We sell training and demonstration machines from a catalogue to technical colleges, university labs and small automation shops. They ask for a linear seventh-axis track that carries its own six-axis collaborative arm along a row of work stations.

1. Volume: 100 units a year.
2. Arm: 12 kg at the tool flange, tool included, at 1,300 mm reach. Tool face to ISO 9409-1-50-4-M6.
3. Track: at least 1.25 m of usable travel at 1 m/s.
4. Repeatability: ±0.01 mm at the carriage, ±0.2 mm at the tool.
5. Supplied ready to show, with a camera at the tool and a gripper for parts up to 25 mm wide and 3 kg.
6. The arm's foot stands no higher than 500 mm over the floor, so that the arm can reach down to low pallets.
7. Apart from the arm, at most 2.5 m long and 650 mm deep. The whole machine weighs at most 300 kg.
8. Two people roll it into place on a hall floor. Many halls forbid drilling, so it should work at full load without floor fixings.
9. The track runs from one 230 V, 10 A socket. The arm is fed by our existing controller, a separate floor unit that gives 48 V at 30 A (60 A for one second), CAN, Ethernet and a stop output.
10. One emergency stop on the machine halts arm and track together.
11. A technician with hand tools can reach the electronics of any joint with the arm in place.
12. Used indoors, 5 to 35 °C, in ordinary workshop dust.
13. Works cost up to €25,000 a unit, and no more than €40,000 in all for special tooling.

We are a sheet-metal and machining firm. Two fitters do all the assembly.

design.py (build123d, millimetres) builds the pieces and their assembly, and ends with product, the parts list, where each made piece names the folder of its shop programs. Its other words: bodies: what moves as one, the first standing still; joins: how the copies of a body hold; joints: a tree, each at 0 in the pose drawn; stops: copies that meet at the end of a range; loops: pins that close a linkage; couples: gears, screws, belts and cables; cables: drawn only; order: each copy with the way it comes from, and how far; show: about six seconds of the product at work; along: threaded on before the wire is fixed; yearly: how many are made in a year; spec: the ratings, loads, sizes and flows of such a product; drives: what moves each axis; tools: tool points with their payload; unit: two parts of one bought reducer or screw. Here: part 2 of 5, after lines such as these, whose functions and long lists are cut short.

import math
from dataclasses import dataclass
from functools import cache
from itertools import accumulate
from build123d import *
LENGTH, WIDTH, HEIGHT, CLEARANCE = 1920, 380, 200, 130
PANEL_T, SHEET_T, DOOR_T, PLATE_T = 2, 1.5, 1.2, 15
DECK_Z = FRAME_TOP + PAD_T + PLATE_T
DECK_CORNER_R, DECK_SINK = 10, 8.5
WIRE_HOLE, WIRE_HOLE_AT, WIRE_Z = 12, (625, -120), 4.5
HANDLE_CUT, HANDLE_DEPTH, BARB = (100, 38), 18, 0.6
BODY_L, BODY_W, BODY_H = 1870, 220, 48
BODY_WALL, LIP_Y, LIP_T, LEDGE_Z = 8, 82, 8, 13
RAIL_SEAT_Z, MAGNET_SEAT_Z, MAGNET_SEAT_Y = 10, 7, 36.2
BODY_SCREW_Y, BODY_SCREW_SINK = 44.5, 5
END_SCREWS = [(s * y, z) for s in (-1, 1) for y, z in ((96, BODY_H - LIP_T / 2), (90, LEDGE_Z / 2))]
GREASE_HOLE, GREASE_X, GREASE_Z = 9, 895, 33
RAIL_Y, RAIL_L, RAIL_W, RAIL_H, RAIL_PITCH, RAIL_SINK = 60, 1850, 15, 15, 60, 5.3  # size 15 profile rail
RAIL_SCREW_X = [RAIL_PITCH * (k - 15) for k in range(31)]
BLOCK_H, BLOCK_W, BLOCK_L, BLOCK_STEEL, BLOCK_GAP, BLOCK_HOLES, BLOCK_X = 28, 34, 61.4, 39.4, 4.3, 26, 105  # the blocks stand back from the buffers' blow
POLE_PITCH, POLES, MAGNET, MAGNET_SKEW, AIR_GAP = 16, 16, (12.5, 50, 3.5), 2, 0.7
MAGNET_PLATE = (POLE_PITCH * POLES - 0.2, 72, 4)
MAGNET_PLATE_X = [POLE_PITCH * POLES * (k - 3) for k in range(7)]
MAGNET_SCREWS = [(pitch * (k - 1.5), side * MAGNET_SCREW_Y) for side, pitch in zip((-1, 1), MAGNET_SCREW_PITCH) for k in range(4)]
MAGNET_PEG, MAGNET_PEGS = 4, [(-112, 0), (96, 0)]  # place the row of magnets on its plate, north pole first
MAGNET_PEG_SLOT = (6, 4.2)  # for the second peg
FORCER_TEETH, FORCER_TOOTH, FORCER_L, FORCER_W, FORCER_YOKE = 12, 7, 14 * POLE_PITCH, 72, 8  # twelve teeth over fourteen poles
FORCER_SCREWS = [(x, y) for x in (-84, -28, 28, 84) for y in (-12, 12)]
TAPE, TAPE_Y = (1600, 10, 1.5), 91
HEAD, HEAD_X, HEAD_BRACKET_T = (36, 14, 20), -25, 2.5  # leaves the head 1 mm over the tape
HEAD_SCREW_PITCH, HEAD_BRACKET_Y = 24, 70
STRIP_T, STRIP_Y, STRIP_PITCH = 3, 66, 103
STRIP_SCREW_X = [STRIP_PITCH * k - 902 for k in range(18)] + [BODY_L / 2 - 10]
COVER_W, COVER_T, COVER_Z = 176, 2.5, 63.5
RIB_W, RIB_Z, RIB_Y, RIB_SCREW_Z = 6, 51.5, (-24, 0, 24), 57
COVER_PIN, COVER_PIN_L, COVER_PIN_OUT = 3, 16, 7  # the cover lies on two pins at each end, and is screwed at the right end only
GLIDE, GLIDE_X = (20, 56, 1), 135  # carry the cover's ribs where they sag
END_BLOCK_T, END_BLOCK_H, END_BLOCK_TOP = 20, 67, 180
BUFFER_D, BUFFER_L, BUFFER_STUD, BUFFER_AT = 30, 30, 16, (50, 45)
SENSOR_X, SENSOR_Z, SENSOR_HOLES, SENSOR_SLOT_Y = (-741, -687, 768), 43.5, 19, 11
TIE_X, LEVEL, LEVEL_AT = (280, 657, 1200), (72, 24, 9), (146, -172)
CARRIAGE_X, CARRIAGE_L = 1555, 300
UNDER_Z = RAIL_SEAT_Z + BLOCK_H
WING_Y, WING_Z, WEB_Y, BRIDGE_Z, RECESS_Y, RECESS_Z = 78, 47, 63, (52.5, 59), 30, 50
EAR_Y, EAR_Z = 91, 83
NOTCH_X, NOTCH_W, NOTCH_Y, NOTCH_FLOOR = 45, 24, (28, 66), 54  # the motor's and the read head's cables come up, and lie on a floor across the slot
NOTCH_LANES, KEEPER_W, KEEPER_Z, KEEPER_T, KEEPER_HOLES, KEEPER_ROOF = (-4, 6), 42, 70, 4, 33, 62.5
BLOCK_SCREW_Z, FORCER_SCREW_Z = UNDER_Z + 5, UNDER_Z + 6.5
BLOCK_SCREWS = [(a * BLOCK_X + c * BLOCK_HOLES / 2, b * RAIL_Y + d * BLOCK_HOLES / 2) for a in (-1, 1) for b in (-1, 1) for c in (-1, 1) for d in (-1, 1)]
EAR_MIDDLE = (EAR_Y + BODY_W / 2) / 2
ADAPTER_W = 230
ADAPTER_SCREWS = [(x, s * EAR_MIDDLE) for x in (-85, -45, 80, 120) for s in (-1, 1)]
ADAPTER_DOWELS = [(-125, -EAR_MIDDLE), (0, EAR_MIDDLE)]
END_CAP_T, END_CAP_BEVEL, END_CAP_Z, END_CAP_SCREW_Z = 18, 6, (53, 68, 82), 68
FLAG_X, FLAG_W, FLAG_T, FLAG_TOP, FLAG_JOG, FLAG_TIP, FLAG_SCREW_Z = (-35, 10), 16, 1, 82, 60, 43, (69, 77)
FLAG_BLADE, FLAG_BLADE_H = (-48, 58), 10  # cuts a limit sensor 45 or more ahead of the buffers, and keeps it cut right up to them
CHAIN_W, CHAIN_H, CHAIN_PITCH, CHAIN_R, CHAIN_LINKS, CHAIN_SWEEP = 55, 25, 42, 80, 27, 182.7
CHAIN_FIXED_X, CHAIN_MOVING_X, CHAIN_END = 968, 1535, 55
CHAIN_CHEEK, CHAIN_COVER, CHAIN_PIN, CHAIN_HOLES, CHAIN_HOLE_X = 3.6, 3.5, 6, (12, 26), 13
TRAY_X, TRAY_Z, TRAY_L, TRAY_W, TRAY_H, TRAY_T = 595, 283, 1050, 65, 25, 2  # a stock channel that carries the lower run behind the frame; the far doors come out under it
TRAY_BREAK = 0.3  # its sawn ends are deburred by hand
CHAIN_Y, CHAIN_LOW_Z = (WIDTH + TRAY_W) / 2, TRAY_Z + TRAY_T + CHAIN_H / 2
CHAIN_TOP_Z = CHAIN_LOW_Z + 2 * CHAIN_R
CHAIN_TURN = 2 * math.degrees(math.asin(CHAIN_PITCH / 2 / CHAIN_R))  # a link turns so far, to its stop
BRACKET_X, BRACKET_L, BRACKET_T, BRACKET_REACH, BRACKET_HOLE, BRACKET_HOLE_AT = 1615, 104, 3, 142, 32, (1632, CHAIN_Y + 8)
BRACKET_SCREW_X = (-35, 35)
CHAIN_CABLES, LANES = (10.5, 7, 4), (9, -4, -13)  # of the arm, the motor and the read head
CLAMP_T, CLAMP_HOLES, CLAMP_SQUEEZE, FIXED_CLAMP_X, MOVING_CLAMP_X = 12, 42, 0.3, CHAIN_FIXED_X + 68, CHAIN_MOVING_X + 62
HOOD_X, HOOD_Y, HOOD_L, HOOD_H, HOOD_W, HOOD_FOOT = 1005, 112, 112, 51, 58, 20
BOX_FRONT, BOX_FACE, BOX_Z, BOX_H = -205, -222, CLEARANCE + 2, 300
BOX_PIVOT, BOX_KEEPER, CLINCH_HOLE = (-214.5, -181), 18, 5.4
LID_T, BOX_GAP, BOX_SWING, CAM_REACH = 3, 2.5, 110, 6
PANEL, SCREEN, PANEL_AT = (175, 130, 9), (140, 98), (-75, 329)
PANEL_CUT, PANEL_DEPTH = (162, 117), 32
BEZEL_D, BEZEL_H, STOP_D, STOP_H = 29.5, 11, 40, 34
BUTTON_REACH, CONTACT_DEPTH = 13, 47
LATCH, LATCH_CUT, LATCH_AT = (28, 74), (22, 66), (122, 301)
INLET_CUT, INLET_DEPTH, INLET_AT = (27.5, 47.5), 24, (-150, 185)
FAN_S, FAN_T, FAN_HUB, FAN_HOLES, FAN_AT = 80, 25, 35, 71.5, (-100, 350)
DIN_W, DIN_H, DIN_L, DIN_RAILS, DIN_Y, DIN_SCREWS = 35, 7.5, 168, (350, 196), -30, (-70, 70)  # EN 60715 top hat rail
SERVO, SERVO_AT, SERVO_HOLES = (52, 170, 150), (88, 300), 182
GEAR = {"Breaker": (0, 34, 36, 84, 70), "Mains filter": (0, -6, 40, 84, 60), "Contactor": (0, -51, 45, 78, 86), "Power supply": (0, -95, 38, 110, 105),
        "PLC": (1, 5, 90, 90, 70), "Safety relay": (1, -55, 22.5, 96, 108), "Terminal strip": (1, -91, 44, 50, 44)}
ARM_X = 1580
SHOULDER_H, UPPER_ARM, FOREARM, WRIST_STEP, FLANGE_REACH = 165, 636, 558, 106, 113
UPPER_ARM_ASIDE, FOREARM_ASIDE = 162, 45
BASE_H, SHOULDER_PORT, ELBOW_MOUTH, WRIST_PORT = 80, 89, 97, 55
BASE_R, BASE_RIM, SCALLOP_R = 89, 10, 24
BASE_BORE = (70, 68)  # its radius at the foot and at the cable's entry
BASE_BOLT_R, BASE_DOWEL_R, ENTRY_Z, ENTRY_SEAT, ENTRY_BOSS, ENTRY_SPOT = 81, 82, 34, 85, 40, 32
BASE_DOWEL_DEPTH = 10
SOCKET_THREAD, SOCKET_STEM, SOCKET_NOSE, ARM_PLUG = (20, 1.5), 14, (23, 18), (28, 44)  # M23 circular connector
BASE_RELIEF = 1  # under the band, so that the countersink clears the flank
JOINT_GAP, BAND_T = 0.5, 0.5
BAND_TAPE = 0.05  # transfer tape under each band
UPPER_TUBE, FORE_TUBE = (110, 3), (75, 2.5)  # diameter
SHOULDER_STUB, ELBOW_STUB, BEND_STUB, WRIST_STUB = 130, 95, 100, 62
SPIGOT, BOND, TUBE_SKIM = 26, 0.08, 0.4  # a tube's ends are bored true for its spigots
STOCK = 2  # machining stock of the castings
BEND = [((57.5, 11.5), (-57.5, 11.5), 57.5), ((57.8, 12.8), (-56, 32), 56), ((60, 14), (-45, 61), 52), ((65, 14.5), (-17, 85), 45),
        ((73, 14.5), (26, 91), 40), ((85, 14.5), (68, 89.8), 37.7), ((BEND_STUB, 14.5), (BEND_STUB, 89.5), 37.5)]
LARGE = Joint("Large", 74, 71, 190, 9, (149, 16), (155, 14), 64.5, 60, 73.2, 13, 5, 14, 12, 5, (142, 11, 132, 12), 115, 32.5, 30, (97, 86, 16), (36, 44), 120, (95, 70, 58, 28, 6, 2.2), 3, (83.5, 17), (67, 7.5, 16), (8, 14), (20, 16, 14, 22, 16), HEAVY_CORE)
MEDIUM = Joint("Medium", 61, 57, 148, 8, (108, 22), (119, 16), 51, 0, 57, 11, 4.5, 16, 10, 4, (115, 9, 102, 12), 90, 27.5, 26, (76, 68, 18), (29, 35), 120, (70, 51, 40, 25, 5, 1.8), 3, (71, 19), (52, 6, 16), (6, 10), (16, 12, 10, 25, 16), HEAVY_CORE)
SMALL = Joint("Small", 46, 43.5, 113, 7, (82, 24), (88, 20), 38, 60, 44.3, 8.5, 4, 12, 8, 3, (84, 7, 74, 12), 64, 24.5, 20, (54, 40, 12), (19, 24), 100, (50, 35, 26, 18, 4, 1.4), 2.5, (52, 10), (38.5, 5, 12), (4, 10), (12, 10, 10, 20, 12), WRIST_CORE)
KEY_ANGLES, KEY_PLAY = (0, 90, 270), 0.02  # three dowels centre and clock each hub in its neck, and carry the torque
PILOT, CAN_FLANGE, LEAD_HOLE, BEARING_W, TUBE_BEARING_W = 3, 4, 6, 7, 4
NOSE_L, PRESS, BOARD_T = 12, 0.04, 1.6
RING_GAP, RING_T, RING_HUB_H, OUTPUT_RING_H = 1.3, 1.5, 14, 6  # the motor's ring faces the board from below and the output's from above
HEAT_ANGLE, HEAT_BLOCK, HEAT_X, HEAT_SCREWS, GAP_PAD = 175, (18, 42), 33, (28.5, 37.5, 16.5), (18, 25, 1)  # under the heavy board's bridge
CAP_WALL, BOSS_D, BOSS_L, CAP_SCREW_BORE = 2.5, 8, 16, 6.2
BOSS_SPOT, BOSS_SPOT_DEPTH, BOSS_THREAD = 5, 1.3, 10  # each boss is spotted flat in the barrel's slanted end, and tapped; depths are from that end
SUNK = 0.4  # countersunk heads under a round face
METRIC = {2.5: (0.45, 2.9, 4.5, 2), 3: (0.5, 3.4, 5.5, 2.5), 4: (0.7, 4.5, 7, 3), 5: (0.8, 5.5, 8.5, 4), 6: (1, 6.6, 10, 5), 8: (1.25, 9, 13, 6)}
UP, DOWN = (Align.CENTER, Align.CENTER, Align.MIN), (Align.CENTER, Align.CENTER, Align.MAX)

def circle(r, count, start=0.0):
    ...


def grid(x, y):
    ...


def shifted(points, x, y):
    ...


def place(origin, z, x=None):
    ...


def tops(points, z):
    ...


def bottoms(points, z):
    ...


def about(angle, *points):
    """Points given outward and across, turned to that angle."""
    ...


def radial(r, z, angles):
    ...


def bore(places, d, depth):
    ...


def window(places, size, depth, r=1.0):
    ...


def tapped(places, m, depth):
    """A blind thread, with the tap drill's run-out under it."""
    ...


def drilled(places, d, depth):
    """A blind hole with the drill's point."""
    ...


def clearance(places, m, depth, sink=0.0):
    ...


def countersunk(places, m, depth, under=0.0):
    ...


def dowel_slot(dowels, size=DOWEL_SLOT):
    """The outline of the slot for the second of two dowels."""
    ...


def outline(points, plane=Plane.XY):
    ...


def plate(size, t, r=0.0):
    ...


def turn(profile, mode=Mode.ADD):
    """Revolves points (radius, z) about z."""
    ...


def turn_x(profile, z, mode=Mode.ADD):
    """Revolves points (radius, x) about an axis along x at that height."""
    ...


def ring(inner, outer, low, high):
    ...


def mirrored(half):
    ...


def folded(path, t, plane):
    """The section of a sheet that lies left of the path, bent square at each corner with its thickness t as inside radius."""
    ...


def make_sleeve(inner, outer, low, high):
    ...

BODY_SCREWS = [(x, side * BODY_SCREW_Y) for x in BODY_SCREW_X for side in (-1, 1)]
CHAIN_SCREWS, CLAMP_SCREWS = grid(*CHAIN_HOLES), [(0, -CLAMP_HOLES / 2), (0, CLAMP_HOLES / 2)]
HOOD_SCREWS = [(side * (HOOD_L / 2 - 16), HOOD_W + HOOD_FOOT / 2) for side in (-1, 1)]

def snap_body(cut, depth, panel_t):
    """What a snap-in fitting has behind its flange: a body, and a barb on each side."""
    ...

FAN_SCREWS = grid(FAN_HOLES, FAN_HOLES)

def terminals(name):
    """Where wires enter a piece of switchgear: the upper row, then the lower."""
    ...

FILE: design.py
def make_switchgear(name):
    _, _, width, height, depth = GEAR[name]
    lip, shoulder = DIN_W / 2, 0.7 * depth
    half = [(0, DIN_H), (lip + 0.1, DIN_H), (lip + 0.1, DIN_H - 1.05), (lip - BARB, DIN_H - 1.05), (lip + 1, 3), (height / 2, 3), (height / 2, shoulder),
            (height / 2 - 11, shoulder), (height / 2 - 11, depth - 2), (height / 2 - 13, depth), (0, depth)]
    with BuildPart() as unit:
        extrude(outline(mirrored(half), Plane.YZ), width / 2, both=True)
        bore([Pos(*at) for at in terminals(name)], 5.5, 4)
    return unit.part


SERVO_PLUGS = [(0, y, SERVO[2]) for y in (65, 35, 5, -25, -60)]  # mains, torque off, control, encoder, motor


def make_servo_drive():
    width, height, depth = SERVO
    with BuildPart() as drive:
        plate((width, SERVO_HOLES + 14), 3, 3)
        Box(*SERVO, align=UP)
        with Locations((width / 2, 0, 45)), GridLocations(0, 10, 1, 15):
            Box(24, 6, 70, mode=Mode.SUBTRACT)  # heat sink
        window([Pos(*at) for at in SERVO_PLUGS], (14, 22), 6)
        clearance(tops([(0, side * SERVO_HOLES / 2) for side in (-1, 1)], 3), 4, 3)
    return drive.part


def make_touch_panel():
    with BuildPart() as case:
        plate(PANEL[:2], PANEL[2], 5)
        chamfer(case.edges().group_by(Axis.Z)[-1], 2)
        window([Pos(0, 0, PANEL[2])], SCREEN, 2.5)
        snap_body(PANEL_CUT, PANEL_DEPTH, SHEET_T)
    return case.part


def make_screen():
    with BuildPart() as glass:
        plate((SCREEN[0] - 0.2, SCREEN[1] - 0.2), 1.5, 1)
    return glass.part


def make_button_barrel():
    with BuildPart() as barrel:
        turn([(0, -BUTTON_REACH), (11, -BUTTON_REACH), (11, 0), (BEZEL_D / 2, 0), (BEZEL_D / 2, BEZEL_H - 2), (BEZEL_D / 2 - 2, BEZEL_H), (11.3, BEZEL_H), (11.3, 1), (0, 1)])
    return barrel.part


def make_button_cap():
    with BuildPart() as cap:
        turn([(0, 1), (5, 1), (5, 5), (11.25, 5), (11.25, BEZEL_H + 4), (10.2, BEZEL_H + 5), (0, BEZEL_H + 5)])
    return cap.part


def make_stop_collar():
    with BuildPart() as collar:
        turn([(0, -BUTTON_REACH), (11, -BUTTON_REACH), (11, 0), (STOP_D / 2, 0), (STOP_D / 2 - 1, 4), (BEZEL_D / 2 + 2, 16), (9.2, 16), (9.2, 5), (0, 5)])
    return collar.part


def make_stop_head():
    with BuildPart() as head:
        turn([(0, 5), (9, 5), (9, 21), (STOP_D / 2, 21), (STOP_D / 2, STOP_H), (0, STOP_H)])
        fillet(head.edges().group_by(Axis.Z)[-1], 6)
    return head.part


def make_contact_block():
    with BuildPart() as block:
        with Locations((0, 0, -BUTTON_REACH)):
            Box(30, 30, 6, align=DOWN)
            with Locations((0, 0, -6)):
                Box(20, 38, CONTACT_DEPTH - BUTTON_REACH - 6, align=DOWN)
        bore(bottoms(grid(10, 28), -CONTACT_DEPTH), 6.5, 3)
    return block.part


CAM_DEPTH = BOX_FRONT + SHEET_T - BOX_FACE


def make_latch():
    with BuildPart() as latch:
        plate(LATCH, 6, 4)
        chamfer(latch.edges().group_by(Axis.Z)[-1], 1.5)
        window([Pos(0, 4, 6)], (LATCH[0] - 9, LATCH[1] - 20), 1)  # the lever lies flush
        bore([Pos(0, 11 - LATCH[1] / 2, 6)], 12, 2)
        snap_body(LATCH_CUT, CAM_DEPTH, SHEET_T)
        bore(bottoms([(0, 0)], -CAM_DEPTH), 8.1, 12.5)
    return latch.part


def make_latch_cam():
    tip = LATCH_AT[0] - (WIDTH / 2 - BOX_KEEPER) - CAM_REACH
    with BuildPart() as cam:
        extrude(outline(mirrored([(0, 0), (4, 0), (9, -1.5), (9, -4), (0, -4)]), Plane.YZ.offset(tip)), 9 - tip)  # its ramps draw the door shut
        Cylinder(4, 12, align=UP)
    return cam.part


def make_inlet():
    with BuildPart() as inlet:
        plate((INLET_CUT[0] + 3.5, INLET_CUT[1] + 4), 3, 2)
        snap_body(INLET_CUT, INLET_DEPTH, SHEET_T)
        extrude(outline(mirrored([(0, -21.8), (12.3, -21.8), (12.3, -10.2), (7.3, -5.2), (0, -5.2)]), Plane.XY.offset(3)), -16.5, dir=(0, 0, 1), mode=Mode.SUBTRACT)  # IEC 60320 C14
        with Locations((-7, -15.5, -14), (7, -15.5, -14), (0, -11.5, -14)):
            Box(2, 4, 15.5, align=UP)
        with Locations((0, 14, 3)):
            Box(18, 12, 5, rotation=(0, 9, 0))  # rocker
    return inlet.part


def make_fan_frame():
    with BuildPart() as frame:
        plate((FAN_S, FAN_S), FAN_T, 4)
        turn([(FAN_HUB / 2, 0), (FAN_S / 2 - 2, 0), (FAN_S / 2 - 2, FAN_T), (0, FAN_T), (0, 3), (FAN_HUB / 2, 3)], Mode.SUBTRACT)
        for angle in (0, 90):
            Box(FAN_S - 2, 4, 3, rotation=(0, 0, angle), align=UP)
        bore(bottoms(FAN_SCREWS, 0), 4, FAN_T)
    return frame.part


def make_fan_rotor():
    with BuildPart() as rotor:
        turn(ring(0, FAN_HUB / 2, 3, FAN_T - 1))
        with Locations((0, 0, FAN_T / 2 + 1)), PolarLocations(FAN_S / 3.2, 7):
            Box(FAN_S / 4, 21, 1.2, rotation=(45, 0, 0))
    return rotor.part


def make_panel_socket():
    stem, nose, tip = SOCKET_THREAD[0] / 2, SOCKET_NOSE[0] / 2, SOCKET_NOSE[1]
    with BuildPart() as socket:
        turn([(0, -SOCKET_STEM), (stem, -SOCKET_STEM), (stem, 0), (13, 0), (13, 3), (nose, 3), (nose, tip), (9, tip), (9, 6), (0, 6)])
        with Locations((9, 0, 6)):
            Box(2, 2, 12, align=UP)  # key
    return socket.part


# The linear-motor module: x from its middle, z from the deck.

SHOULDER_Y = RAIL_Y + RAIL_W / 2 + 0.02
RAIL_SCREWS = [(x, side * RAIL_Y) for x in RAIL_SCREW_X for side in (-1, 1)]
STRIP_MIDDLE = (STRIP_Y + BODY_W / 2) / 2
STRIP_SCREWS = [(x, side * STRIP_MIDDLE) for x in STRIP_SCREW_X for side in (-1, 1)]
SENSOR_SCREWS = [(-SENSOR_HOLES / 2, 0), (SENSOR_HOLES / 2, 0)]
SENSORS = [place((x, -BODY_W / 2, SENSOR_Z), (0, -1, 0), (1, 0, 0)) for x in SENSOR_X]
MAGNET_Z = MAGNET_SEAT_Z + MAGNET_PLATE[2]
FORCER_Z = MAGNET_Z + MAGNET[2] + AIR_GAP


def body_section(stock=0.0):
    """The extrusion, with that much left on the seats of rails and magnets."""
    side, inside = BODY_W / 2, BODY_W / 2 - BODY_WALL
    return mirrored([(0, 0), (side, 0), (side, BODY_H), (LIP_Y, BODY_H), (LIP_Y, BODY_H - LIP_T), (inside, BODY_H - LIP_T), (inside, LEDGE_Z), (SHOULDER_Y - stock, LEDGE_Z),
                     (SHOULDER_Y - stock, RAIL_SEAT_Z + stock), (MAGNET_SEAT_Y, RAIL_SEAT_Z + stock), (MAGNET_SEAT_Y, MAGNET_SEAT_Z + stock), (0, MAGNET_SEAT_Z + stock)])


def both_ends(length, points):
    return [place((side * length / 2, y, z), (side, 0, 0)) for side in (-1, 1) for y, z in points]


def make_module_body():
    with BuildPart() as body:
        extrude(outline(body_section(), Plane.YZ), BODY_L / 2, both=True)
        clearance(tops(BODY_SCREWS, RAIL_SEAT_Z), 6, RAIL_SEAT_Z, BODY_SCREW_SINK)
        bore(tops(RAIL_SCREWS, RAIL_SEAT_Z), 4, RAIL_SEAT_Z)
        bore(tops([at for x in MAGNET_PLATE_X for at in shifted(MAGNET_SCREWS, x, 0)], MAGNET_SEAT_Z), 4, MAGNET_SEAT_Z)
        bore(tops(STRIP_SCREWS, BODY_H), 3, LIP_T)
        tapped(both_ends(BODY_L, END_SCREWS), 4, 12)
        tapped([at * Pos(x, y) for at in SENSORS for x, y in SENSOR_SCREWS], 3, 7)
        bore([place((x, side * BODY_W / 2, GREASE_Z), (0, side, 0)) for x in (-GREASE_X, GREASE_X) for side in (-1, 1)], GREASE_HOLE, BODY_WALL)
    return body.part


def rail_section(play=0.0):
    side, waist = RAIL_W / 2 + play, RAIL_W / 2 - 2 + play
    return outline(mirrored([(0, -play), (side, -play), (side, 6.8), (waist, 8.7), (waist, 10.2), (side, 12), (side, RAIL_H - 0.8 + play), (side - 0.8, RAIL_H + play), (0, RAIL_H + play)]), Plane.YZ)


def make_rail():
    with BuildPart() as rail:
        extrude(rail_section(), RAIL_L / 2, both=True)
        places = tops([(x, 0) for x in RAIL_SCREW_X], RAIL_H)
        clearance(places, 4, RAIL_H)
        bore(places, 7.5, RAIL_SINK)
    return rail.part


def make_ball_block():
    with BuildPart() as block:
        with Locations((0, 0, BLOCK_GAP)):
            Box(BLOCK_STEEL, BLOCK_W, BLOCK_H - BLOCK_GAP, align=UP)
            Box(BLOCK_L, BLOCK_W - 1, BLOCK_H - BLOCK_GAP - 1.2, align=UP)  # ball returns and wipers
        extrude(rail_section(0.04), BLOCK_L, both=True, mode=Mode.SUBTRACT)
        bore(tops(grid(BLOCK_HOLES, BLOCK_HOLES), BLOCK_H), 4, 6)
    return block.part


def make_magnet_plate():
    with BuildPart() as iron:
        plate(MAGNET_PLATE[:2], MAGNET_PLATE[2], 1)
        countersunk(tops(MAGNET_SCREWS, MAGNET_PLATE[2]), 4, MAGNET_PLATE[2])
        bore(tops(MAGNET_PEGS[:1], MAGNET_PLATE[2]), MAGNET_PEG, MAGNET_PLATE[2])
        extrude(dowel_slot(MAGNET_PEGS, MAGNET_PEG_SLOT), MAGNET_PLATE[2], mode=Mode.SUBTRACT)
    return iron.part


def make_magnet_row():
    with BuildPart() as row:
        plate((MAGNET_PLATE[0], MAGNET[1] + 1.5), MAGNET[2] - 1)  # potting
        with GridLocations(POLE_PITCH, 0, POLES, 1):
            Box(*MAGNET, rotation=(0, 0, MAGNET_SKEW), align=UP)
        with Locations(*MAGNET_PEGS):
            Cylinder(MAGNET_PEG / 2 - 0.05, MAGNET_PLATE[2] - 1, align=DOWN)
    return row.part


FORCER_SLOT = FORCER_L / FORCER_TEETH


def make_forcer_core():
    with BuildPart() as core:
        with Locations((0, 0, UNDER_Z)):
            Box(FORCER_L, MAGNET[1], FORCER_YOKE, align=DOWN)
            with GridLocations(FORCER_SLOT, 0, FORCER_TEETH, 1):
                Box(FORCER_TOOTH, MAGNET[1], UNDER_Z - FORCER_Z, align=DOWN)
        bore(tops(FORCER_SCREWS, UNDER_Z), 5, FORCER_YOKE - 1)
    return core.part


def make_forcer_coils():
    with BuildPart() as coils:
        with BuildSketch(Plane.XY.offset(UNDER_Z - FORCER_YOKE)):
            with GridLocations(FORCER_SLOT, 0, FORCER_TEETH, 1):
                RectangleRounded(FORCER_SLOT + 0.2, FORCER_W, 8)
                Rectangle(FORCER_TOOTH, MAGNET[1], mode=Mode.SUBTRACT)
        extrude(amount=FORCER_Z + 1 - UNDER_Z + FORCER_YOKE)
    return coils.part


def make_scale_tape():
    with BuildPart() as tape:
        Box(*TAPE, align=UP)
    return tape.part


HEAD_SCREWS = [(-HEAD_SCREW_PITCH / 2, 0), (HEAD_SCREW_PITCH / 2, 0)]


def make_read_head():
    with BuildPart() as head:
        plate(HEAD[:2], -HEAD[2], 1.5)
        bore(tops(HEAD_SCREWS, 0), 3, 7)
    return head.part


def make_head_bracket():
    """Its origin lies over the middle of the read head."""
    inner = HEAD_BRACKET_Y - TAPE_Y
    with BuildPart() as bracket:
        with BuildSketch():
            with Locations((0, inner / 2)):
                RectangleRounded(HEAD[0], HEAD[1] - inner, 2)
        extrude(amount=HEAD_BRACKET_T)
        countersunk(tops(HEAD_SCREWS, HEAD_BRACKET_T), 3, HEAD_BRACKET_T)
        clearance(tops(shifted(HEAD_SCREWS, 0, inner), HEAD_BRACKET_T), 3, HEAD_BRACKET_T)
    return bracket.part


def make_edge_strip():
    with BuildPart() as strip:
        plate((BODY_L, BODY_W / 2 - STRIP_Y), STRIP_T)
        countersunk(tops([(x, 0) for x in STRIP_SCREW_X], STRIP_T), 3, STRIP_T)
    return strip.part


RIB_PINS, RIB_SCREWS = [(y, RIB_SCREW_Z) for y in RIB_Y[::2]], [(RIB_Y[1], RIB_SCREW_Z)]


def cover_section():
    ribs = [at for y in RIB_Y for at in ((y - RIB_W / 2, COVER_Z), (y - RIB_W / 2, RIB_Z), (y + RIB_W / 2, RIB_Z), (y + RIB_W / 2, COVER_Z))]
    return [(-COVER_W / 2, COVER_Z), *ribs, (COVER_W / 2, COVER_Z), (COVER_W / 2, COVER_Z + COVER_T), (-COVER_W / 2, COVER_Z + COVER_T)]


def make_top_cover():
    with BuildPart() as cover:
        extrude(outline(cover_section(), Plane.YZ), BODY_L / 2, both=True)
        drilled(both_ends(BODY_L, RIB_PINS), COVER_PIN + 0.1, COVER_PIN_OUT + 2)
        tapped(both_ends(BODY_L, RIB_SCREWS)[1:], 3, 12)
    return cover.part


BUFFERS = [(side * BUFFER_AT[0], BUFFER_AT[1]) for side in (-1, 1)]


def make_end_block():
    """It lies on the face that meets the body: x across the module, y up."""
    with BuildPart() as block:
        extrude(outline(mirrored([(0, 0), (BODY_W / 2, 0), (BODY_W / 2, BODY_H + STRIP_T), (END_BLOCK_TOP / 2, END_BLOCK_H), (0, END_BLOCK_H)])), END_BLOCK_T)
        clearance(tops(END_SCREWS, END_BLOCK_T), 4, END_BLOCK_T, END_BLOCK_T / 2)
        clearance(tops(RIB_SCREWS, END_BLOCK_T), 3, END_BLOCK_T, END_BLOCK_T / 2)
        bore(tops(RIB_PINS, END_BLOCK_T), COVER_PIN, END_BLOCK_T)
        bore(tops(BUFFERS, END_BLOCK_T), 8, END_BLOCK_T)
    return block.part


def make_buffer():
    with BuildPart() as buffer:
        turn([(0, -BUFFER_STUD), (4, -BUFFER_STUD), (4, 0), (BUFFER_D / 2, 0), (BUFFER_D / 2, BUFFER_L - 2), (BUFFER_D / 2 - 2, BUFFER_L), (0, BUFFER_L)])
    return buffer.part


def make_slot_sensor():
    with BuildPart() as sensor:
        with BuildSketch():
            SlotCenterToCenter(SENSOR_HOLES, 7)
        extrude(amount=3)
        with Locations((0, -2.5, 0)):
            Box(12, 16, SENSOR_SLOT_Y + 7, align=UP)
        with Locations((0, 2, SENSOR_SLOT_Y)):
            Box(12, 9, 5, mode=Mode.SUBTRACT)
        clearance(tops(SENSOR_SCREWS, 3), 3, 3)
    return sensor.part


def make_tie_mount():
    with BuildPart() as mount:
        plate((13, 13), 1, 1.5)
        Box(4, 10, 9, align=UP)
        with Locations((0, 0, WIRE_Z)):
            Box(4, 7.5, 6, mode=Mode.SUBTRACT)
    return mount.part


def make_level():
    with BuildPart() as level:
        plate(LEVEL[:2], LEVEL[2], 6)
        fillet(level.edges().group_by(Axis.Z)[-1], 3)
    return level.part


# The carriage: x from its middle, z from the deck.

EAR_ENDS = [(side * EAR_MIDDLE, END_CAP_SCREW_Z) for side in (-1, 1)]
FLAG_SCREWS = [place((x, -BODY_W / 2, z), (0, -1, 0), (1, 0, 0)) for x in FLAG_X for z in FLAG_SCREW_Z]
KEEPER_SCREWS = [(NOTCH_X + side * KEEPER_HOLES / 2, EAR_MIDDLE) for side in (-1, 1)]
BASE_BOLTS = circle(BASE_BOLT_R, 4, 45)
BASE_DOWELS = circle(BASE_DOWEL_R, 2, 90)
BRACKET_SCREWS = [place((BRACKET_X - CARRIAGE_X + x, ADAPTER_W / 2, PLATE_T / 2), (0, 1, 0)) for x in BRACKET_SCREW_X]


def saddle_section(stock=0.0):
    """The extrusion, with that much left under it and on its ears."""
    low, high = BRIDGE_Z
    return mirrored([(0, UNDER_Z - stock), (WING_Y, UNDER_Z - stock), (WING_Y, WING_Z), (WEB_Y, WING_Z), (WEB_Y, low), (BODY_W / 2, low), (BODY_W / 2, EAR_Z + stock),
                     (EAR_Y, EAR_Z + stock), (EAR_Y, high), (RECESS_Y, high), (RECESS_Y, RECESS_Z), (0, RECESS_Z)])


def notch_outlines():
    """Seen from above: the keeper's seat across the ear, the cables' channel, and the hole that they come up through."""
    with BuildSketch() as seat:
        with Locations((NOTCH_X, EAR_MIDDLE)):
            Rectangle(KEEPER_W, 2 * KEEPER_W)
    yield seat.sketch
    for end in (BODY_W / 2 + NOTCH_W, NOTCH_Y[1]):
        with BuildSketch() as slot:
            with Locations((NOTCH_X, (NOTCH_Y[0] + end) / 2)):
                SlotOverall(end - NOTCH_Y[0], NOTCH_W, rotation=90)
        yield slot.sketch


def make_saddle():
    with BuildPart() as saddle:
        extrude(outline(saddle_section(), Plane.YZ), CARRIAGE_L / 2, both=True)
        for cut, floor in zip(notch_outlines(), (KEEPER_Z, NOTCH_FLOOR, 0)):
            extrude(Pos(0, 0, floor) * cut, EAR_Z, mode=Mode.SUBTRACT)
        tapped(tops(KEEPER_SCREWS, KEEPER_Z), 3, 8)
        clearance(tops(BLOCK_SCREWS, BRIDGE_Z[1]), 4, BRIDGE_Z[1] - UNDER_Z, BRIDGE_Z[1] - BLOCK_SCREW_Z)
        clearance(tops(FORCER_SCREWS, RECESS_Z), 5, RECESS_Z - UNDER_Z, RECESS_Z - FORCER_SCREW_Z)
        tapped(tops(ADAPTER_SCREWS, EAR_Z), 8, 17)
        bore(tops(ADAPTER_DOWELS, EAR_Z), 6, 12)
        tapped(both_ends(CARRIAGE_L, EAR_ENDS), 4, 10)
        tapped(FLAG_SCREWS, 3, 7)
        tapped(bottoms(shifted(HEAD_SCREWS, HEAD_X, HEAD_BRACKET_Y), UNDER_Z), 3, 6.5)
    return saddle.part


def make_cable_keeper():
    """Its tongue roofs the cables under the cover, and its screws press them on the channel's floor."""
    tip, side, low = NOTCH_Y[1] + 2, BODY_W / 2, NOTCH_FLOOR + 1
    with BuildPart() as keeper:
        section = outline([(tip, low), (side, low), (side, KEEPER_Z), (EAR_Y, KEEPER_Z), (EAR_Y, KEEPER_ROOF), (tip, KEEPER_ROOF)], Plane.YZ.offset(NOTCH_X))
        extrude(section, NOTCH_W / 2 - 0.3, both=True)
        with Locations((NOTCH_X, EAR_MIDDLE, KEEPER_Z)):
            Box(KEEPER_W - 0.6, side - EAR_Y, KEEPER_T, align=UP)
        with BuildSketch(Plane.XZ.offset(-side)):
            for d, lane in zip(CHAIN_CABLES[1:], NOTCH_LANES):
                with Locations((NOTCH_X + lane, NOTCH_FLOOR - CLAMP_SQUEEZE)):
                    SlotOverall(2 * d, d, rotation=90)
        extrude(amount=side - tip, mode=Mode.SUBTRACT)
        clearance(tops(KEEPER_SCREWS, KEEPER_Z + KEEPER_T), 3, KEEPER_T)
    return keeper.part

def make_saddle_cap():
    """It lies on the face that meets the saddle: x across the module, y up."""
    foot, arch, top = END_CAP_Z
    with BuildPart() as cap:
        extrude(outline(mirrored([(0, arch), (EAR_Y, arch), (EAR_Y, foot), (BODY_W / 2, foot), (BODY_W / 2, top), (0, top)])), END_CAP_T)
        fillet(cap.edges().filter_by(Axis.Z).filter_by(lambda e: abs(e.center().Y - arch) < 0.1), 3)
        chamfer(cap.edges().filter_by(Axis.X).group_by(Axis.Z)[-1].sort_by(Axis.Y)[-1], END_CAP_BEVEL)
        clearance(tops(EAR_ENDS, END_CAP_T), 4, END_CAP_T, 6)
    return cap.part


def make_glide_pad():
    with BuildPart() as pad:
        plate(GLIDE[:2], GLIDE[2], 2)
    return pad.part


def make_adapter_plate():
    with BuildPart() as adapter:
        Box(CARRIAGE_L, ADAPTER_W, PLATE_T, align=UP)
        clearance(tops(ADAPTER_SCREWS, PLATE_T), 8, PLATE_T, DECK_SINK)
        bore(tops(ADAPTER_DOWELS[:1] + shifted(BASE_DOWELS, ARM_X - CARRIAGE_X, 0), PLATE_T), 6, PLATE_T)
        extrude(dowel_slot(ADAPTER_DOWELS), PLATE_T, mode=Mode.SUBTRACT)
        bore(tops(shifted(BASE_BOLTS, ARM_X - CARRIAGE_X, 0), PLATE_T), 8, PLATE_T)
        tapped(BRACKET_SCREWS, 5, 9)
    return adapter.part


FLAG_SECTION = [(0, FLAG_TIP), (0, FLAG_JOG), (SENSOR_SLOT_Y - FLAG_T / 2, FLAG_JOG), (SENSOR_SLOT_Y - FLAG_T / 2, FLAG_TOP)]


def make_sensor_flag():
    """y runs from its blade toward the saddle."""
    with BuildPart() as flag:
        for x in FLAG_X:
            extrude(folded(FLAG_SECTION, FLAG_T, Plane.YZ.offset(x)), FLAG_W / 2, both=True)
        with Locations((sum(FLAG_BLADE) / 2, -FLAG_T / 2, FLAG_TIP)):
            Box(FLAG_BLADE[1] - FLAG_BLADE[0], FLAG_T, FLAG_BLADE_H, align=UP)
        clearance([place((x, FLAG_SECTION[-1][0], z), (0, 1, 0)) for x in FLAG_X for z in FLAG_SCREW_Z], 3, FLAG_T)
    return flag.part


# The drag chain and what holds its ends.

BRACKET_TOP = CHAIN_TOP_Z + CHAIN_H / 2 + BRACKET_T - (DECK_Z + EAR_Z)
BRACKET_SECTION = [(BRACKET_REACH, BRACKET_TOP), (0, BRACKET_TOP), (0, 0)]
FIXED_SCREWS, MOVING_SCREWS = (shifted(CHAIN_SCREWS, x + CHAIN_END - CHAIN_HOLE_X, CHAIN_Y) for x in (CHAIN_FIXED_X, CHAIN_MOVING_X))
TRAY_SECTION = mirrored([(TRAY_W / 2, 0), (TRAY_W / 2, TRAY_H), (TRAY_W / 2 - TRAY_T, TRAY_H), (TRAY_W / 2 - TRAY_T, TRAY_T)])
TRAY_NUTS = FIXED_SCREWS + shifted(CLAMP_SCREWS, FIXED_CLAMP_X, CHAIN_Y)
HOOD_SECTION = [(0, HOOD_H - SHEET_T), (HOOD_W, HOOD_H - SHEET_T), (HOOD_W, 0), (HOOD_W + HOOD_FOOT, 0)]


def make_chain_tray():
    """Its origin is in the middle of its underside."""
    with BuildPart() as tray:
        extrude(outline(TRAY_SECTION, Plane.YZ), TRAY_L / 2, both=True)
        ends = tray.edges().group_by(Axis.X)
        chamfer(ends[0] + ends[-1], TRAY_BREAK)
        bore(tops(shifted(TRAY_NUTS, -TRAY_X, -CHAIN_Y), TRAY_T), CLINCH_HOLE, TRAY_T)
    return tray.part


def make_chain_bracket():
    """Its origin is on the lower edge of the adapter's far side."""
    with BuildPart() as bracket:
        extrude(folded(BRACKET_SECTION, BRACKET_T, Plane.YZ), BRACKET_L / 2, both=True)
        clearance([place((x, 0, PLATE_T / 2), (0, -1, 0)) for x in BRACKET_SCREW_X], 5, BRACKET_T)
        clearance(tops(shifted(MOVING_SCREWS + shifted(CLAMP_SCREWS, MOVING_CLAMP_X, CHAIN_Y), -BRACKET_X, -ADAPTER_W / 2), BRACKET_TOP), 4, BRACKET_T)
        bore(tops(shifted([BRACKET_HOLE_AT], -BRACKET_X, -ADAPTER_W / 2), BRACKET_TOP), BRACKET_HOLE, BRACKET_T)
    return bracket.part


def make_cable_clamp():
    """One of two like halves; its origin is in the face where they meet."""
    with BuildPart() as half:
        plate((CLAMP_T, CHAIN_W), CHAIN_H / 2, 2)
        for d, lane in zip(CHAIN_CABLES, LANES):
            bore([place((CLAMP_T / 2, lane, 0), (1, 0, 0))], d - CLAMP_SQUEEZE, CLAMP_T)
        clearance(tops(CLAMP_SCREWS, CHAIN_H / 2), 4, CHAIN_H / 2)
    return half.part


def make_cable_hood():
    with BuildPart() as hood:
        extrude(folded(HOOD_SECTION, SHEET_T, Plane.YZ), HOOD_L / 2, both=True)
        clearance(tops(HOOD_SCREWS, SHEET_T), 4, SHEET_T)
    return hood.part


# A link runs along x from the pin before it; +z is the outside of the bend.

CHAIN_INSIDE = CHAIN_W - 4 * CHAIN_CHEEK - 0.8
CHAIN_STOP_GAP = CHAIN_H * math.tan(math.radians(CHAIN_TURN / 2))  # the inner covers meet at the least radius


def cheeks(x, to, outer):
    """A pair of side plates, round about the pin at x: the outer pair has the holes, the inner pair the pins."""
    with BuildSketch(Plane.XZ) as side:
        with Locations((x, 0)):
            Circle(CHAIN_H / 2)
        with Locations(((x + to) / 2, 0)):
            Rectangle(abs(to - x), CHAIN_H)
    for way in (-1, 1):
        y = way * (CHAIN_W - CHAIN_CHEEK if outer else CHAIN_INSIDE + CHAIN_CHEEK + 0.4) / 2
        extrude(Pos(0, y, 0) * side.sketch, CHAIN_CHEEK / 2, both=True)
        with Locations(place((x, way * CHAIN_W / 2, 0), (0, way, 0))):
            Cylinder(CHAIN_PIN / 2 + 0.05 * outer, CHAIN_CHEEK + 0.5, align=DOWN, mode=Mode.SUBTRACT if outer else Mode.ADD)


def make_chain_link():
    middle, cover = CHAIN_PITCH / 2, (CHAIN_H - CHAIN_COVER) / 2
    with BuildPart() as link:
        with Locations((middle, 0, 0)):
            Box(CHAIN_PITCH - CHAIN_H - 1, CHAIN_W, CHAIN_H)
            Box(CHAIN_PITCH, CHAIN_INSIDE, CHAIN_H - 2 * CHAIN_COVER, mode=Mode.SUBTRACT)
        cheeks(0, middle, True)
        cheeks(CHAIN_PITCH, middle, False)
        for z, gap in ((cover, 3), (-cover, CHAIN_STOP_GAP)):
            with Locations((middle, 0, z)):
                Box(CHAIN_PITCH - gap, CHAIN_INSIDE, CHAIN_COVER)
    return link.part


def end_plate(way):
    with Locations((way * (CHAIN_END + CHAIN_H / 2 + 1) / 2, 0, CHAIN_H / 2)):
        Box(CHAIN_END - CHAIN_H / 2 - 1, CHAIN_W, CHAIN_COVER, align=DOWN)
    countersunk(bottoms(shifted(CHAIN_SCREWS, way * (CHAIN_END - CHAIN_HOLE_X), 0), CHAIN_H / 2 - CHAIN_COVER), 4, CHAIN_COVER)


def make_chain_fixed_end():
    with BuildPart() as end:
        cheeks(0, -CHAIN_END, False)
        end_plate(-1)
    return end.part


def make_chain_moving_end():
    with BuildPart() as end:
        cheeks(0, CHAIN_END, True)
        end_plate(1)
    return end.part


def halve(too_low, low, high):
    for _ in range(22):
        low, high = ((low + high) / 2, high) if too_low((low + high) / 2) else (low, (low + high) / 2)
    return low


@cache
def chain_turns(track):
    """Degrees at each pin when the carriage stands there: the chain lies in its tray, rolls over, and runs straight to the bracket."""

    def turns(start, each):
        return [each * max(0, min(k + 0.5, start + CHAIN_SWEEP / each) - max(k - 0.5, start)) for k in range(CHAIN_LINKS)]

    def reach(angles, side):
        return CHAIN_PITCH * sum(side(math.radians(a)) for a in accumulate(angles))

    def level(start):
        return turns(start, halve(lambda each: CHAIN_LOW_Z + reach(turns(start, each), math.sin) > CHAIN_TOP_Z, 20, CHAIN_TURN))

    return level(halve(lambda start: CHAIN_FIXED_X - reach(level(start), math.cos) > CHAIN_MOVING_X + track, 0, CHAIN_LINKS - 5))


# The arm's castings. Skin and room are as cast; the faces that fit are cut from them.

CAST_PRINT = 30  # how far the rooms run past the open ends
SHOULDER_NECK = (SHOULDER_H - BASE_H, SHOULDER_PORT, 60, 2.5)  # height on the barrel, reach, root radius, blend
WRIST_NECK = (WRIST_STEP - WRIST_PORT, WRIST_PORT, 39, 1.5)
ARM_ROOT = (UPPER_ARM_ASIDE - SHOULDER_PORT, SHOULDER_STUB, UPPER_TUBE, 61, 10)  # height on the barrel, reach, tube, root radius, blend
ARM_HEAD = (UPPER_ARM_ASIDE - ELBOW_MOUTH, ELBOW_STUB, UPPER_TUBE, UPPER_TUBE[0] / 2, 8)
FOREARM_HEAD = (WRIST_STEP - WRIST_PORT, WRIST_STUB, FORE_TUBE, FORE_TUBE[0] / 2, 12)
BEND_Z = ELBOW_MOUTH - FOREARM_ASIDE


def slant(split):
    return Plane((0, 0, split[0]), x_dir=(0, 1, 0), z_dir=(-math.sin(math.radians(split[1])), 0, math.cos(math.radians(split[1]))))


def spigot_r(tube):
    return tube[0] / 2 - tube[1] + TUBE_SKIM - BOND


def radial_screws(j, r):
    return radial(r, j.radial_z, [180 / j.hub[2] + 360 * k / j.hub[2] for k in range(j.hub[2])])


def flange_screws(j):
    return circle(j.flange[2] / 2, j.flange[3], 180 / j.flange[3])


def output_screws(j):
    return circle(j.output[1] / 2, j.output[2])


def can_screws(j):
    return circle(j.can_screw_r, 4, 45)


def port(neck):
    """The next joint's coordinates on a barrel with that neck."""
    return place((neck[1], 0, neck[0]), (1, 0, 0), (0, 0, 1))


def neck_profiles(j, neck):
    """Outside and inside of a neck as cast, as (radius, x)."""
    _, reach, root, _ = neck
    band, end, inside = reach - JOINT_GAP - j.band_w, reach - JOINT_GAP + 2 * STOCK, j.hub[0] - 2.5
    outer = [(0, 0), (root, 0), (j.neck_r + BAND_T, band + 0.5), (j.neck_r + STOCK, band + 2.5), (j.neck_r + STOCK, end), (0, end)]
    return outer, [(0, 0), (root - j.wall, 0), (inside, reach + j.hub_end - 6), (inside, reach + CAST_PRINT), (0, reach + CAST_PRINT)]


def stub_profiles(j, stub):
    _, reach, tube, root, _ = stub
    r, end, inside = tube[0] / 2, reach + SPIGOT + 2 * STOCK, spigot_r(tube) - 4
    flare = [(root, 0)] if root == r else [(root + (root - r) * 0.5, 0)]
    return [(0, 0), *flare, (r, reach + 0.5), (r, end), (0, end)], [(0, 0), (r - j.wall, 0), (r - j.wall, reach - 14), (inside, reach - 6), (inside, end + CAST_PRINT), (0, end + CAST_PRINT)]


def branch_profiles(j, branch):
    return (neck_profiles if len(branch) == 4 else stub_profiles)(j, branch)


@cache
def barrel_skin(j, branch):
    with BuildPart() as skin:
        turn([(0, -2 * STOCK), (j.radius(-2 * STOCK), -2 * STOCK), (j.radius(j.length), j.length), (0, j.length)])
        turn_x(branch_profiles(j, branch)[0], branch[0])
        crease = [e for e in skin.edges() if e.geom_type == GeomType.BSPLINE]
        fillet(crease, branch[-1])
    return skin.part


@cache
def barrel_room(j, branch):
    behind, end = j.seat + j.bulkhead, j.length + CAST_PRINT / 2
    mouth, throat = j.flange[0] / 2 - STOCK, j.body_d / 2 - STOCK
    with BuildPart() as room:
        turn_x(branch_profiles(j, branch)[1], branch[0])
        turn(ring(0, j.flange[2] / 2 + j.screw / 2 + 1.5, 0, behind + 0.5), Mode.SUBTRACT)  # spares the bulkhead's threads
        turn([(0, -CAST_PRINT), (mouth, -CAST_PRINT), (mouth, j.seat - STOCK - 1.5), (mouth - 1.5, j.seat - STOCK), (throat, j.seat - STOCK), (throat, behind),
              (j.radius(behind) - j.wall - 2.5, behind), (j.radius(behind + 2.5) - j.wall, behind + 2.5), (j.radius(end) - j.wall, end), (0, end)])
        for x, y, z in j.bosses():
            with BuildSketch(Plane.XY.offset(z - BOSS_L)):
                with Locations(Location((x * (1 + 5 / j.boss_r), y * (1 + 5 / j.boss_r)), math.degrees(math.atan2(y, x)))):
                    SlotOverall(10 + BOSS_D, BOSS_D)
            extrude(amount=BOSS_L + 2 * STOCK + 2, mode=Mode.SUBTRACT)
    return room.part


def key_depth(j):
    return (j.band_w + j.key[0]) / 2 + 0.5


def key_slots(j, at):
    """Open toward the neck's end."""
    window([at * Rot(0, 0, angle) * Pos((j.hub[0] + j.neck_r) / 2, 0, 0) for angle in KEY_ANGLES], (j.neck_r - j.hub[0] + 4, j.key[0] + KEY_PLAY), JOINT_GAP + key_depth(j), 0)


def neck_cuts(j, at, relief=0.0):
    """The seats of the hub and the band, the dowels' slots and the radial screws, in the coordinates of the joint that the neck takes."""
    with BuildPart() as cuts:
        turn([(0, j.hub_end), (j.hub[0], j.hub_end), (j.hub[0], -JOINT_GAP - 0.8), (j.hub[0] + 0.8, -JOINT_GAP), (j.neck_r, -JOINT_GAP),
              (j.neck_r, -JOINT_GAP - j.band_w - relief), (j.neck_r + 4, -JOINT_GAP - j.band_w - relief), (j.neck_r + 4, 10), (0, 10)])
    with Locations(at):
        add(cuts.part, mode=Mode.SUBTRACT)
    key_slots(j, at)
    countersunk([at * p for p in radial_screws(j, j.neck_r)], j.screw, j.neck_r - j.hub[0] + 1, SUNK)


def clocking_screw(z, reach, tube, r):
    """One screw on the side toward the barrel's mouth turns a bonded tube to its place."""
    return place((reach + SPIGOT / 2, 0, z - r), (0, 0, -1), (1, 0, 0))


def spigot_cuts(z, reach, tube):
    r, end = spigot_r(tube), reach + SPIGOT
    turn_x([(r, reach), (r + 10, reach), (r + 10, end + 10), (0, end + 10), (0, end), (r - 0.8, end), (r, end - 0.8)], z, Mode.SUBTRACT)
    bore([clocking_screw(z, reach, tube, r + 1)], 3, 7)


def barrel(j, branch):
    lip, seat = j.flange[0] / 2 + 0.2, j.body_d / 2
    with BuildPart() as housing:
        add(barrel_skin(j, branch))
        split(bisect_by=slant(j.split), keep=Keep.BOTTOM)
        add(barrel_room(j, branch), mode=Mode.SUBTRACT)
        turn([(0, -10), (j.mouth_r + 3, -10), (j.mouth_r + 3, 0), (lip, 0), (lip, j.seat), (seat + 0.5, j.seat), (seat, j.seat + 0.5), (seat, j.seat + j.bulkhead + 1), (0, j.seat + j.bulkhead + 1)], Mode.SUBTRACT)
        bore(bottoms(flange_screws(j), j.seat), j.screw, j.bulkhead + 1)
        for x, y, z in j.bosses():
            bore([Pos(x, y, z + BOSS_SPOT)], BOSS_SPOT, BOSS_SPOT + BOSS_SPOT_DEPTH)
            tapped([Pos(x, y, z)], 3, BOSS_THREAD)
        if len(branch) == 4:
            neck_cuts(j, port(branch))
        else:
            spigot_cuts(*branch[:3])
    return housing.part


def make_shoulder_barrel():
    return barrel(LARGE, SHOULDER_NECK)


def make_upper_arm_root():
    return barrel(LARGE, ARM_ROOT)


def make_upper_arm_head():
    return barrel(MEDIUM, ARM_HEAD)


def make_forearm_head():
    return barrel(SMALL, FOREARM_HEAD)


def make_wrist_barrel():
    return barrel(SMALL, WRIST_NECK)


def bend_sections(sections):
    for throat, heel, half in sections:
        a, b = Vector(throat[0], 0, throat[1]), Vector(heel[0], 0, heel[1])
        with BuildSketch(Plane((a + b) / 2, x_dir=a - b, z_dir=(a - b).cross(Vector(0, 1, 0)))) as section:
            Circle((a - b).length / 2)
            scale(by=(1, 2 * half / (a - b).length, 1))
        yield section.sketch


@cache
def bend_skin():
    j, r, end = MEDIUM, FORE_TUBE[0] / 2, BEND_STUB + SPIGOT + 2 * STOCK
    top = BEND[0][0][1]
    with BuildPart() as skin:
        loft(list(bend_sections(BEND)))
        turn([(0, JOINT_GAP - 2 * STOCK), (j.neck_r + STOCK, JOINT_GAP - 2 * STOCK), (j.neck_r + STOCK, top - 2), (j.neck_r + 1, top), (0, top)])
        turn_x([(0, BEND_STUB), (r + 0.5, BEND_STUB), (r + 0.5, end), (0, end)], BEND_Z)
    return skin.part


@cache
def bend_room():
    mouth, inside, end = MEDIUM.hub[0] - 2.5, spigot_r(FORE_TUBE) - 4, BEND_STUB + SPIGOT + STOCK + CAST_PRINT
    first, last = -MEDIUM.hub_end - 2, BEND_STUB - 2
    sections = [((mouth, first), (-mouth, first), mouth), ((mouth + 0.3, 18.3), (-49.5, 34), 49.5), ((52, 19.6), (-40, 59), 46.5), ((58, 20), (-14, 80.5), 40),
                ((68, 20), (26, 86), 35), ((82, 20.4), (66, 84.6), 32.4), ((last, BEND_Z - inside), (last, BEND_Z + inside), inside)]
    with BuildPart() as room:
        loft(list(bend_sections(sections)))
        turn(ring(0, mouth + 0.3, -CAST_PRINT, first))
        turn_x(ring(0, inside + 0.3, last, end), BEND_Z)
    return room.part


def make_forearm_bend():
    with BuildPart() as bend:
        add(bend_skin())
        add(bend_room(), mode=Mode.SUBTRACT)
        neck_cuts(MEDIUM, Rot(180, 0, 0))
        spigot_cuts(BEND_Z, BEND_STUB, FORE_TUBE)
    return bend.part


def base_outside():
    """The base's flank as cast, from the rim up to the band."""
    band = BASE_H - JOINT_GAP - LARGE.band_w
    return [(BASE_R, 0), (BASE_R - 0.4, BASE_RIM), (LARGE.neck_r + 2.4, band)]


def base_inside():
    return [(LARGE.hub[0] - 3.2, BASE_H + STOCK), (LARGE.hub[0] - 2.5, BASE_H + LARGE.hub_end - 3), (BASE_BORE[1], 30), (BASE_BORE[0], -STOCK)]


SCALLOPS = circle(LARGE.neck_r + 0.8 + SCALLOP_R, 4, 45)


def entry_boss():
    """Round the cable's socket; its sides and its face slope for the mould."""
    r, low, face = ENTRY_BOSS / 2, BASE_RIM / 2, BASE_R - 0.5
    with BuildPart() as boss:
        with BuildSketch(Plane.YZ.offset(-BASE_R)):
            with BuildLine():
                Polyline((-r, ENTRY_Z), (-r - 2, low), (r + 2, low), (r, ENTRY_Z))
                ThreePointArc((r, ENTRY_Z), (0, ENTRY_Z + r - 1), (-r, ENTRY_Z))
            make_face()
        extrude(amount=BASE_R - BASE_BORE[1], dir=(1, 0, 0))
        turn([(0, low), (face, low), (face - 3, BASE_H), (0, BASE_H)], Mode.INTERSECT)
    return boss.part


def make_arm_base():
    flank = base_outside()
    with BuildPart() as base:
        turn([(0, 0), *flank, (flank[-1][0], BASE_H), (0, BASE_H)])
        add(entry_boss())
        turn([(0, BASE_H + STOCK), *base_inside(), (0, -STOCK)], Mode.SUBTRACT)
        neck_cuts(LARGE, Pos(0, 0, BASE_H), BASE_RELIEF)
        bore(tops(SCALLOPS, BASE_H), 2 * SCALLOP_R, BASE_H - BASE_RIM)
        clearance(tops(BASE_BOLTS, BASE_RIM), 8, BASE_RIM)
        bore(bottoms(BASE_DOWELS[:1], 0), 6, BASE_DOWEL_DEPTH)
        extrude(dowel_slot(BASE_DOWELS), BASE_DOWEL_DEPTH, mode=Mode.SUBTRACT)
        bore(radial(ENTRY_SEAT + 20, ENTRY_Z, [180]), ENTRY_SPOT, 20)
        bore(radial(ENTRY_SEAT, ENTRY_Z, [180]), SOCKET_THREAD[0], 20)
    return base.part


def tube_screws(tube, length):
    return [place((tube[0] / 2, 0, z), (1, 0, 0), (0, 0, 1)) for z in (SPIGOT / 2, length - SPIGOT / 2)]


UPPER_TUBE_L, FORE_TUBE_L = UPPER_ARM - SHOULDER_STUB - ELBOW_STUB, FOREARM - BEND_STUB - WRIST_STUB


def tube_profile(tube, length):
    r, raw, deep = tube[0] / 2, tube[0] / 2 - tube[1], SPIGOT + 1
    return [(raw + TUBE_SKIM, 0), (r, 0), (r, length), (raw + TUBE_SKIM, length), (raw + TUBE_SKIM, length - deep), (raw, length - deep), (raw, deep), (raw + TUBE_SKIM, deep)]


def arm_tube(tube, length):
    with BuildPart() as link:
        turn(tube_profile(tube, length))
        clearance(tube_screws(tube, length), 3, tube[1] + 1)
    return link.part


def make_upper_arm_tube():
    return arm_tube(UPPER_TUBE, UPPER_TUBE_L)


def make_forearm_tube():
    return arm_tube(FORE_TUBE, FORE_TUBE_L)


# Covers of the joints.


def make_cap(j):
    with BuildPart() as cover:
        turn([(0, 0), (j.mouth_r, 0), (j.end_r, j.length), (0, j.length)])
        fillet(cover.edges().sort_by(Axis.Z)[-1], j.edge_r)
        inner, roof, corner = j.end_r - CAP_WALL, j.length - CAP_WALL, (j.edge_r - CAP_WALL) * 0.7
        turn([(0, 0), (j.mouth_r - CAP_WALL, 0), (inner, roof - corner), (inner - corner, roof), (0, roof)], Mode.SUBTRACT)
        for x, y, _ in j.bosses():  # pillars for the screws
            with Locations((x, y, j.length - 2)):
                Cylinder(BOSS_D / 2 + 0.6, j.length - 2 - j.split[0] / 2, align=DOWN)
        split(bisect_by=slant(j.cap_split), keep=Keep.TOP)
        bore([Pos(0, 0, j.length)], 2 * (j.boss_r - 6), 0.4)
        for x, y, z in j.bosses():
            bore([Pos(x, y, j.length)], METRIC[3][1], j.length)
            bore([Pos(x, y, j.length)], CAP_SCREW_BORE, j.length - z - j.cap_grip)
    return cover.part


def make_cap_ring(j):
    with BuildPart() as trim:
        turn([(j.mouth_r - j.wall, 0), (j.mouth_r, 0), (j.end_r, j.length), (j.end_r - j.wall, j.length)])
        with Locations(*[(x, y) for x, y, _ in j.bosses()]):
            Cylinder(BOSS_D / 2 + 0.6, j.length, align=UP)
            Cylinder(METRIC[3][1] / 2, j.length, align=UP, mode=Mode.SUBTRACT)
        split(bisect_by=slant(j.split), keep=Keep.TOP)
        split(bisect_by=slant(j.cap_split), keep=Keep.BOTTOM)
    return trim.part


BAND_SEAM = 1  # degrees left open


def make_band(j):
    with BuildPart() as strip:
        section = outline(ring(j.neck_r + BAND_TAPE, j.neck_r + BAND_TAPE + BAND_T, -j.band_w - JOINT_GAP + 0.1, -JOINT_GAP - 0.1), Plane.XZ)
        revolve(section, Axis.Z, 360 - BAND_SEAM)
    return strip.part



TUBE_BEARING_Z = -RING_GAP - RING_T - TUBE_BEARING_W  # from the board's underside
HEAT_MOUNTS, HEAT_POSTS = [about(HEAT_ANGLE, (x, -HEAT_SCREWS[2]), (x, HEAT_SCREWS[2])) for x in HEAT_SCREWS[:2]]


def hub_profile(j):
    r, rim, pilot, tube = j.hub[0] - 0.05, j.body_d / 2 + 1, j.output[0] / 2 + 0.02, j.core.tube_end / 2 + 0.02
    return [(tube, j.hub_end), (r - 0.8, j.hub_end), (r, j.hub_end + 0.8), (r, -1), (rim, -1), (rim, j.face + 2), (pilot + 0.4, j.face + 2), (pilot, j.face + 1.6), (pilot, j.face), (tube, j.face)]


def make_hub(j):
    with BuildPart() as part:
        turn(hub_profile(j))
        clearance(bottoms(output_screws(j), j.hub_end), j.screw, j.hub[1])
        bore(radial_screws(j, j.hub[0] + 1), j.screw, j.hub[0] - j.body_d / 2 + 0.5)
        bore(radial(j.hub[0] + 1, j.radial_z, KEY_ANGLES), j.key[0], j.hub[0] - j.body_d / 2 + 1)
    return part.part


def cable_tube_profile(j):
    """One shoulder stands on the hub, the other carries the output's ring; between them it slides through its bearing."""
    hole, end, r, top = j.core.tube_bore / 2, j.core.tube_end / 2, j.core.tube / 2 - 0.01, j.ring_z + OUTPUT_RING_H
    return [(hole, j.hub_end), (end - 0.3, j.hub_end), (end, j.hub_end + 0.3), (end, j.face), (r, j.face), (r, j.ring_z - 0.5), (r - 0.15, j.ring_z), (end, j.ring_z), (end, top - 0.3), (end - 0.3, top), (hole, top)]


def make_cable_tube(j):
    with BuildPart() as tube:
        turn(cable_tube_profile(j))
    return tube.part


def can_profile(j):
    stator, seat, flange = j.motor[0] / 2 + 0.03, j.core.bearing / 2 + 0.02, j.body_d / 2 - 0.1
    return [(stator + 0.4, j.can_seat), (flange, j.can_seat), (flange, j.can_seat + CAN_FLANGE), (j.can_r, j.can_seat + CAN_FLANGE), (j.can_r, j.can_end - 0.5), (j.can_r - 0.5, j.can_end),
            (seat - 2, j.can_end), (seat - 2, j.bearing_z + BEARING_W), (seat, j.bearing_z + BEARING_W), (seat, j.bearing_z + 0.4), (seat + 0.4, j.bearing_z),
            (stator - 1, j.bearing_z), (stator - 1, j.stack_end), (stator, j.stack_end), (stator, j.can_seat + 0.4)]


def brake_screws(j):
    return circle(j.brake_screw_r, 3)


def lead_z(j):
    return j.bearing_z - LEAD_HOLE / 2 - 0.5


def make_motor_can(j):
    with BuildPart() as can:
        turn(can_profile(j))
        clearance(tops(can_screws(j), j.can_seat + CAN_FLANGE), j.can_screw, CAN_FLANGE)
        bore(tops(brake_screws(j), j.can_end), j.can_screw, j.can_end - j.bearing_z)
        bore(radial(j.can_r + 1, lead_z(j), [j.core.angles[1]]), LEAD_HOLE, 7)
    return can.part


def shaft_profile(j, stock=0.0):
    """With that much left on the nose and the journal, which are ground."""
    c = j.core
    nose, seat, journal, tail, tip, hole = (j.shaft[0] + PRESS) / 2, j.motor[2] / 2 - 0.02, c.journal / 2 + 0.005, c.tail / 2, c.hub_seat / 2, c.shaft_bore / 2
    start, collar, shoulder, end = j.input_end - NOSE_L, j.stack_z - 2, j.board_z - RING_HUB_H, j.board_z + TUBE_BEARING_Z - 0.5
    return [(hole, start), (nose - 0.5, start), (nose + stock, start + 0.5 + stock), (nose + stock, j.input_end), (seat + 2, j.input_end), (seat + 2, collar), (seat, collar), (seat, j.stack_end + 1.5), (seat - 0.5, j.stack_end + 2),
            (journal + 1.5, j.stack_end + 2), (journal + 1.5, j.bearing_z), (journal + stock, j.bearing_z), (journal + stock, j.can_end - 0.5 - stock), (tail, j.can_end),
            (tail, shoulder), (tip, shoulder), (tip, end - 0.3), (tip - 0.3, end), (hole, end)]


def make_rotor_shaft(j):
    with BuildPart() as shaft:
        turn(shaft_profile(j))
        with Locations((0, 0, j.can_end)), GridLocations(j.core.flats + 2, 0, 2, 1):
            Box(2, j.core.tail, j.board_z - j.can_end, align=UP, mode=Mode.SUBTRACT)  # the brake's disc slides on these flats
    return shaft.part


def make_bearing_ring(hole, outside, width, inner):
    race = hole + 0.32 * (outside - hole)
    return make_sleeve(hole, race, 0, width) if inner else make_sleeve(race + 0.5 + (width < BEARING_W), outside, 0, width)


def make_reducer_housing(j):
    body, flange, top = j.body_d / 2 - 0.015, j.flange[0] / 2, j.seat - j.flange[1]
    hollow, output = j.shaft[1] / 2 + 0.4, j.output[0] / 2 + 0.4
    with BuildPart() as case:
        turn([(output, j.face + 3), (body - 0.8, j.face + 3), (body, j.face + 3.8), (body, top), (flange, top), (flange, j.seat), (body, j.seat), (body, j.can_seat - 0.5), (body - 0.5, j.can_seat),
              (j.motor[0] / 2, j.can_seat), (j.motor[0] / 2, j.back), (hollow, j.back), (hollow, j.seat - 2), (output, j.seat - 2)])
        clearance(tops(flange_screws(j), j.seat), j.screw, j.flange[1])
        bore(tops(can_screws(j), j.can_seat), j.can_screw, 8)
    return case.part


def make_reducer_output(j):
    with BuildPart() as disc:
        turn(ring(j.shaft[1] / 2 + 0.4, j.output[0] / 2, j.face, j.seat - 2.3))
        bore(bottoms(output_screws(j), j.face), j.screw, 2.2 * j.screw)
    return disc.part


def make_wave_generator(j):
    return make_sleeve(j.shaft[0], j.shaft[1], j.face + 1, j.input_end)


def make_stator(j):
    with BuildPart() as stack:
        turn(ring(j.motor[1] / 2, j.motor[0] / 2, j.stack_z, j.stack_end))
        with Locations((0, 0, j.stack_z)), PolarLocations(j.motor[1] / 2, 18):
            Box(2.4, 1.2, j.motor[3], align=UP, mode=Mode.SUBTRACT)  # slot mouths between the teeth
    return stack.part
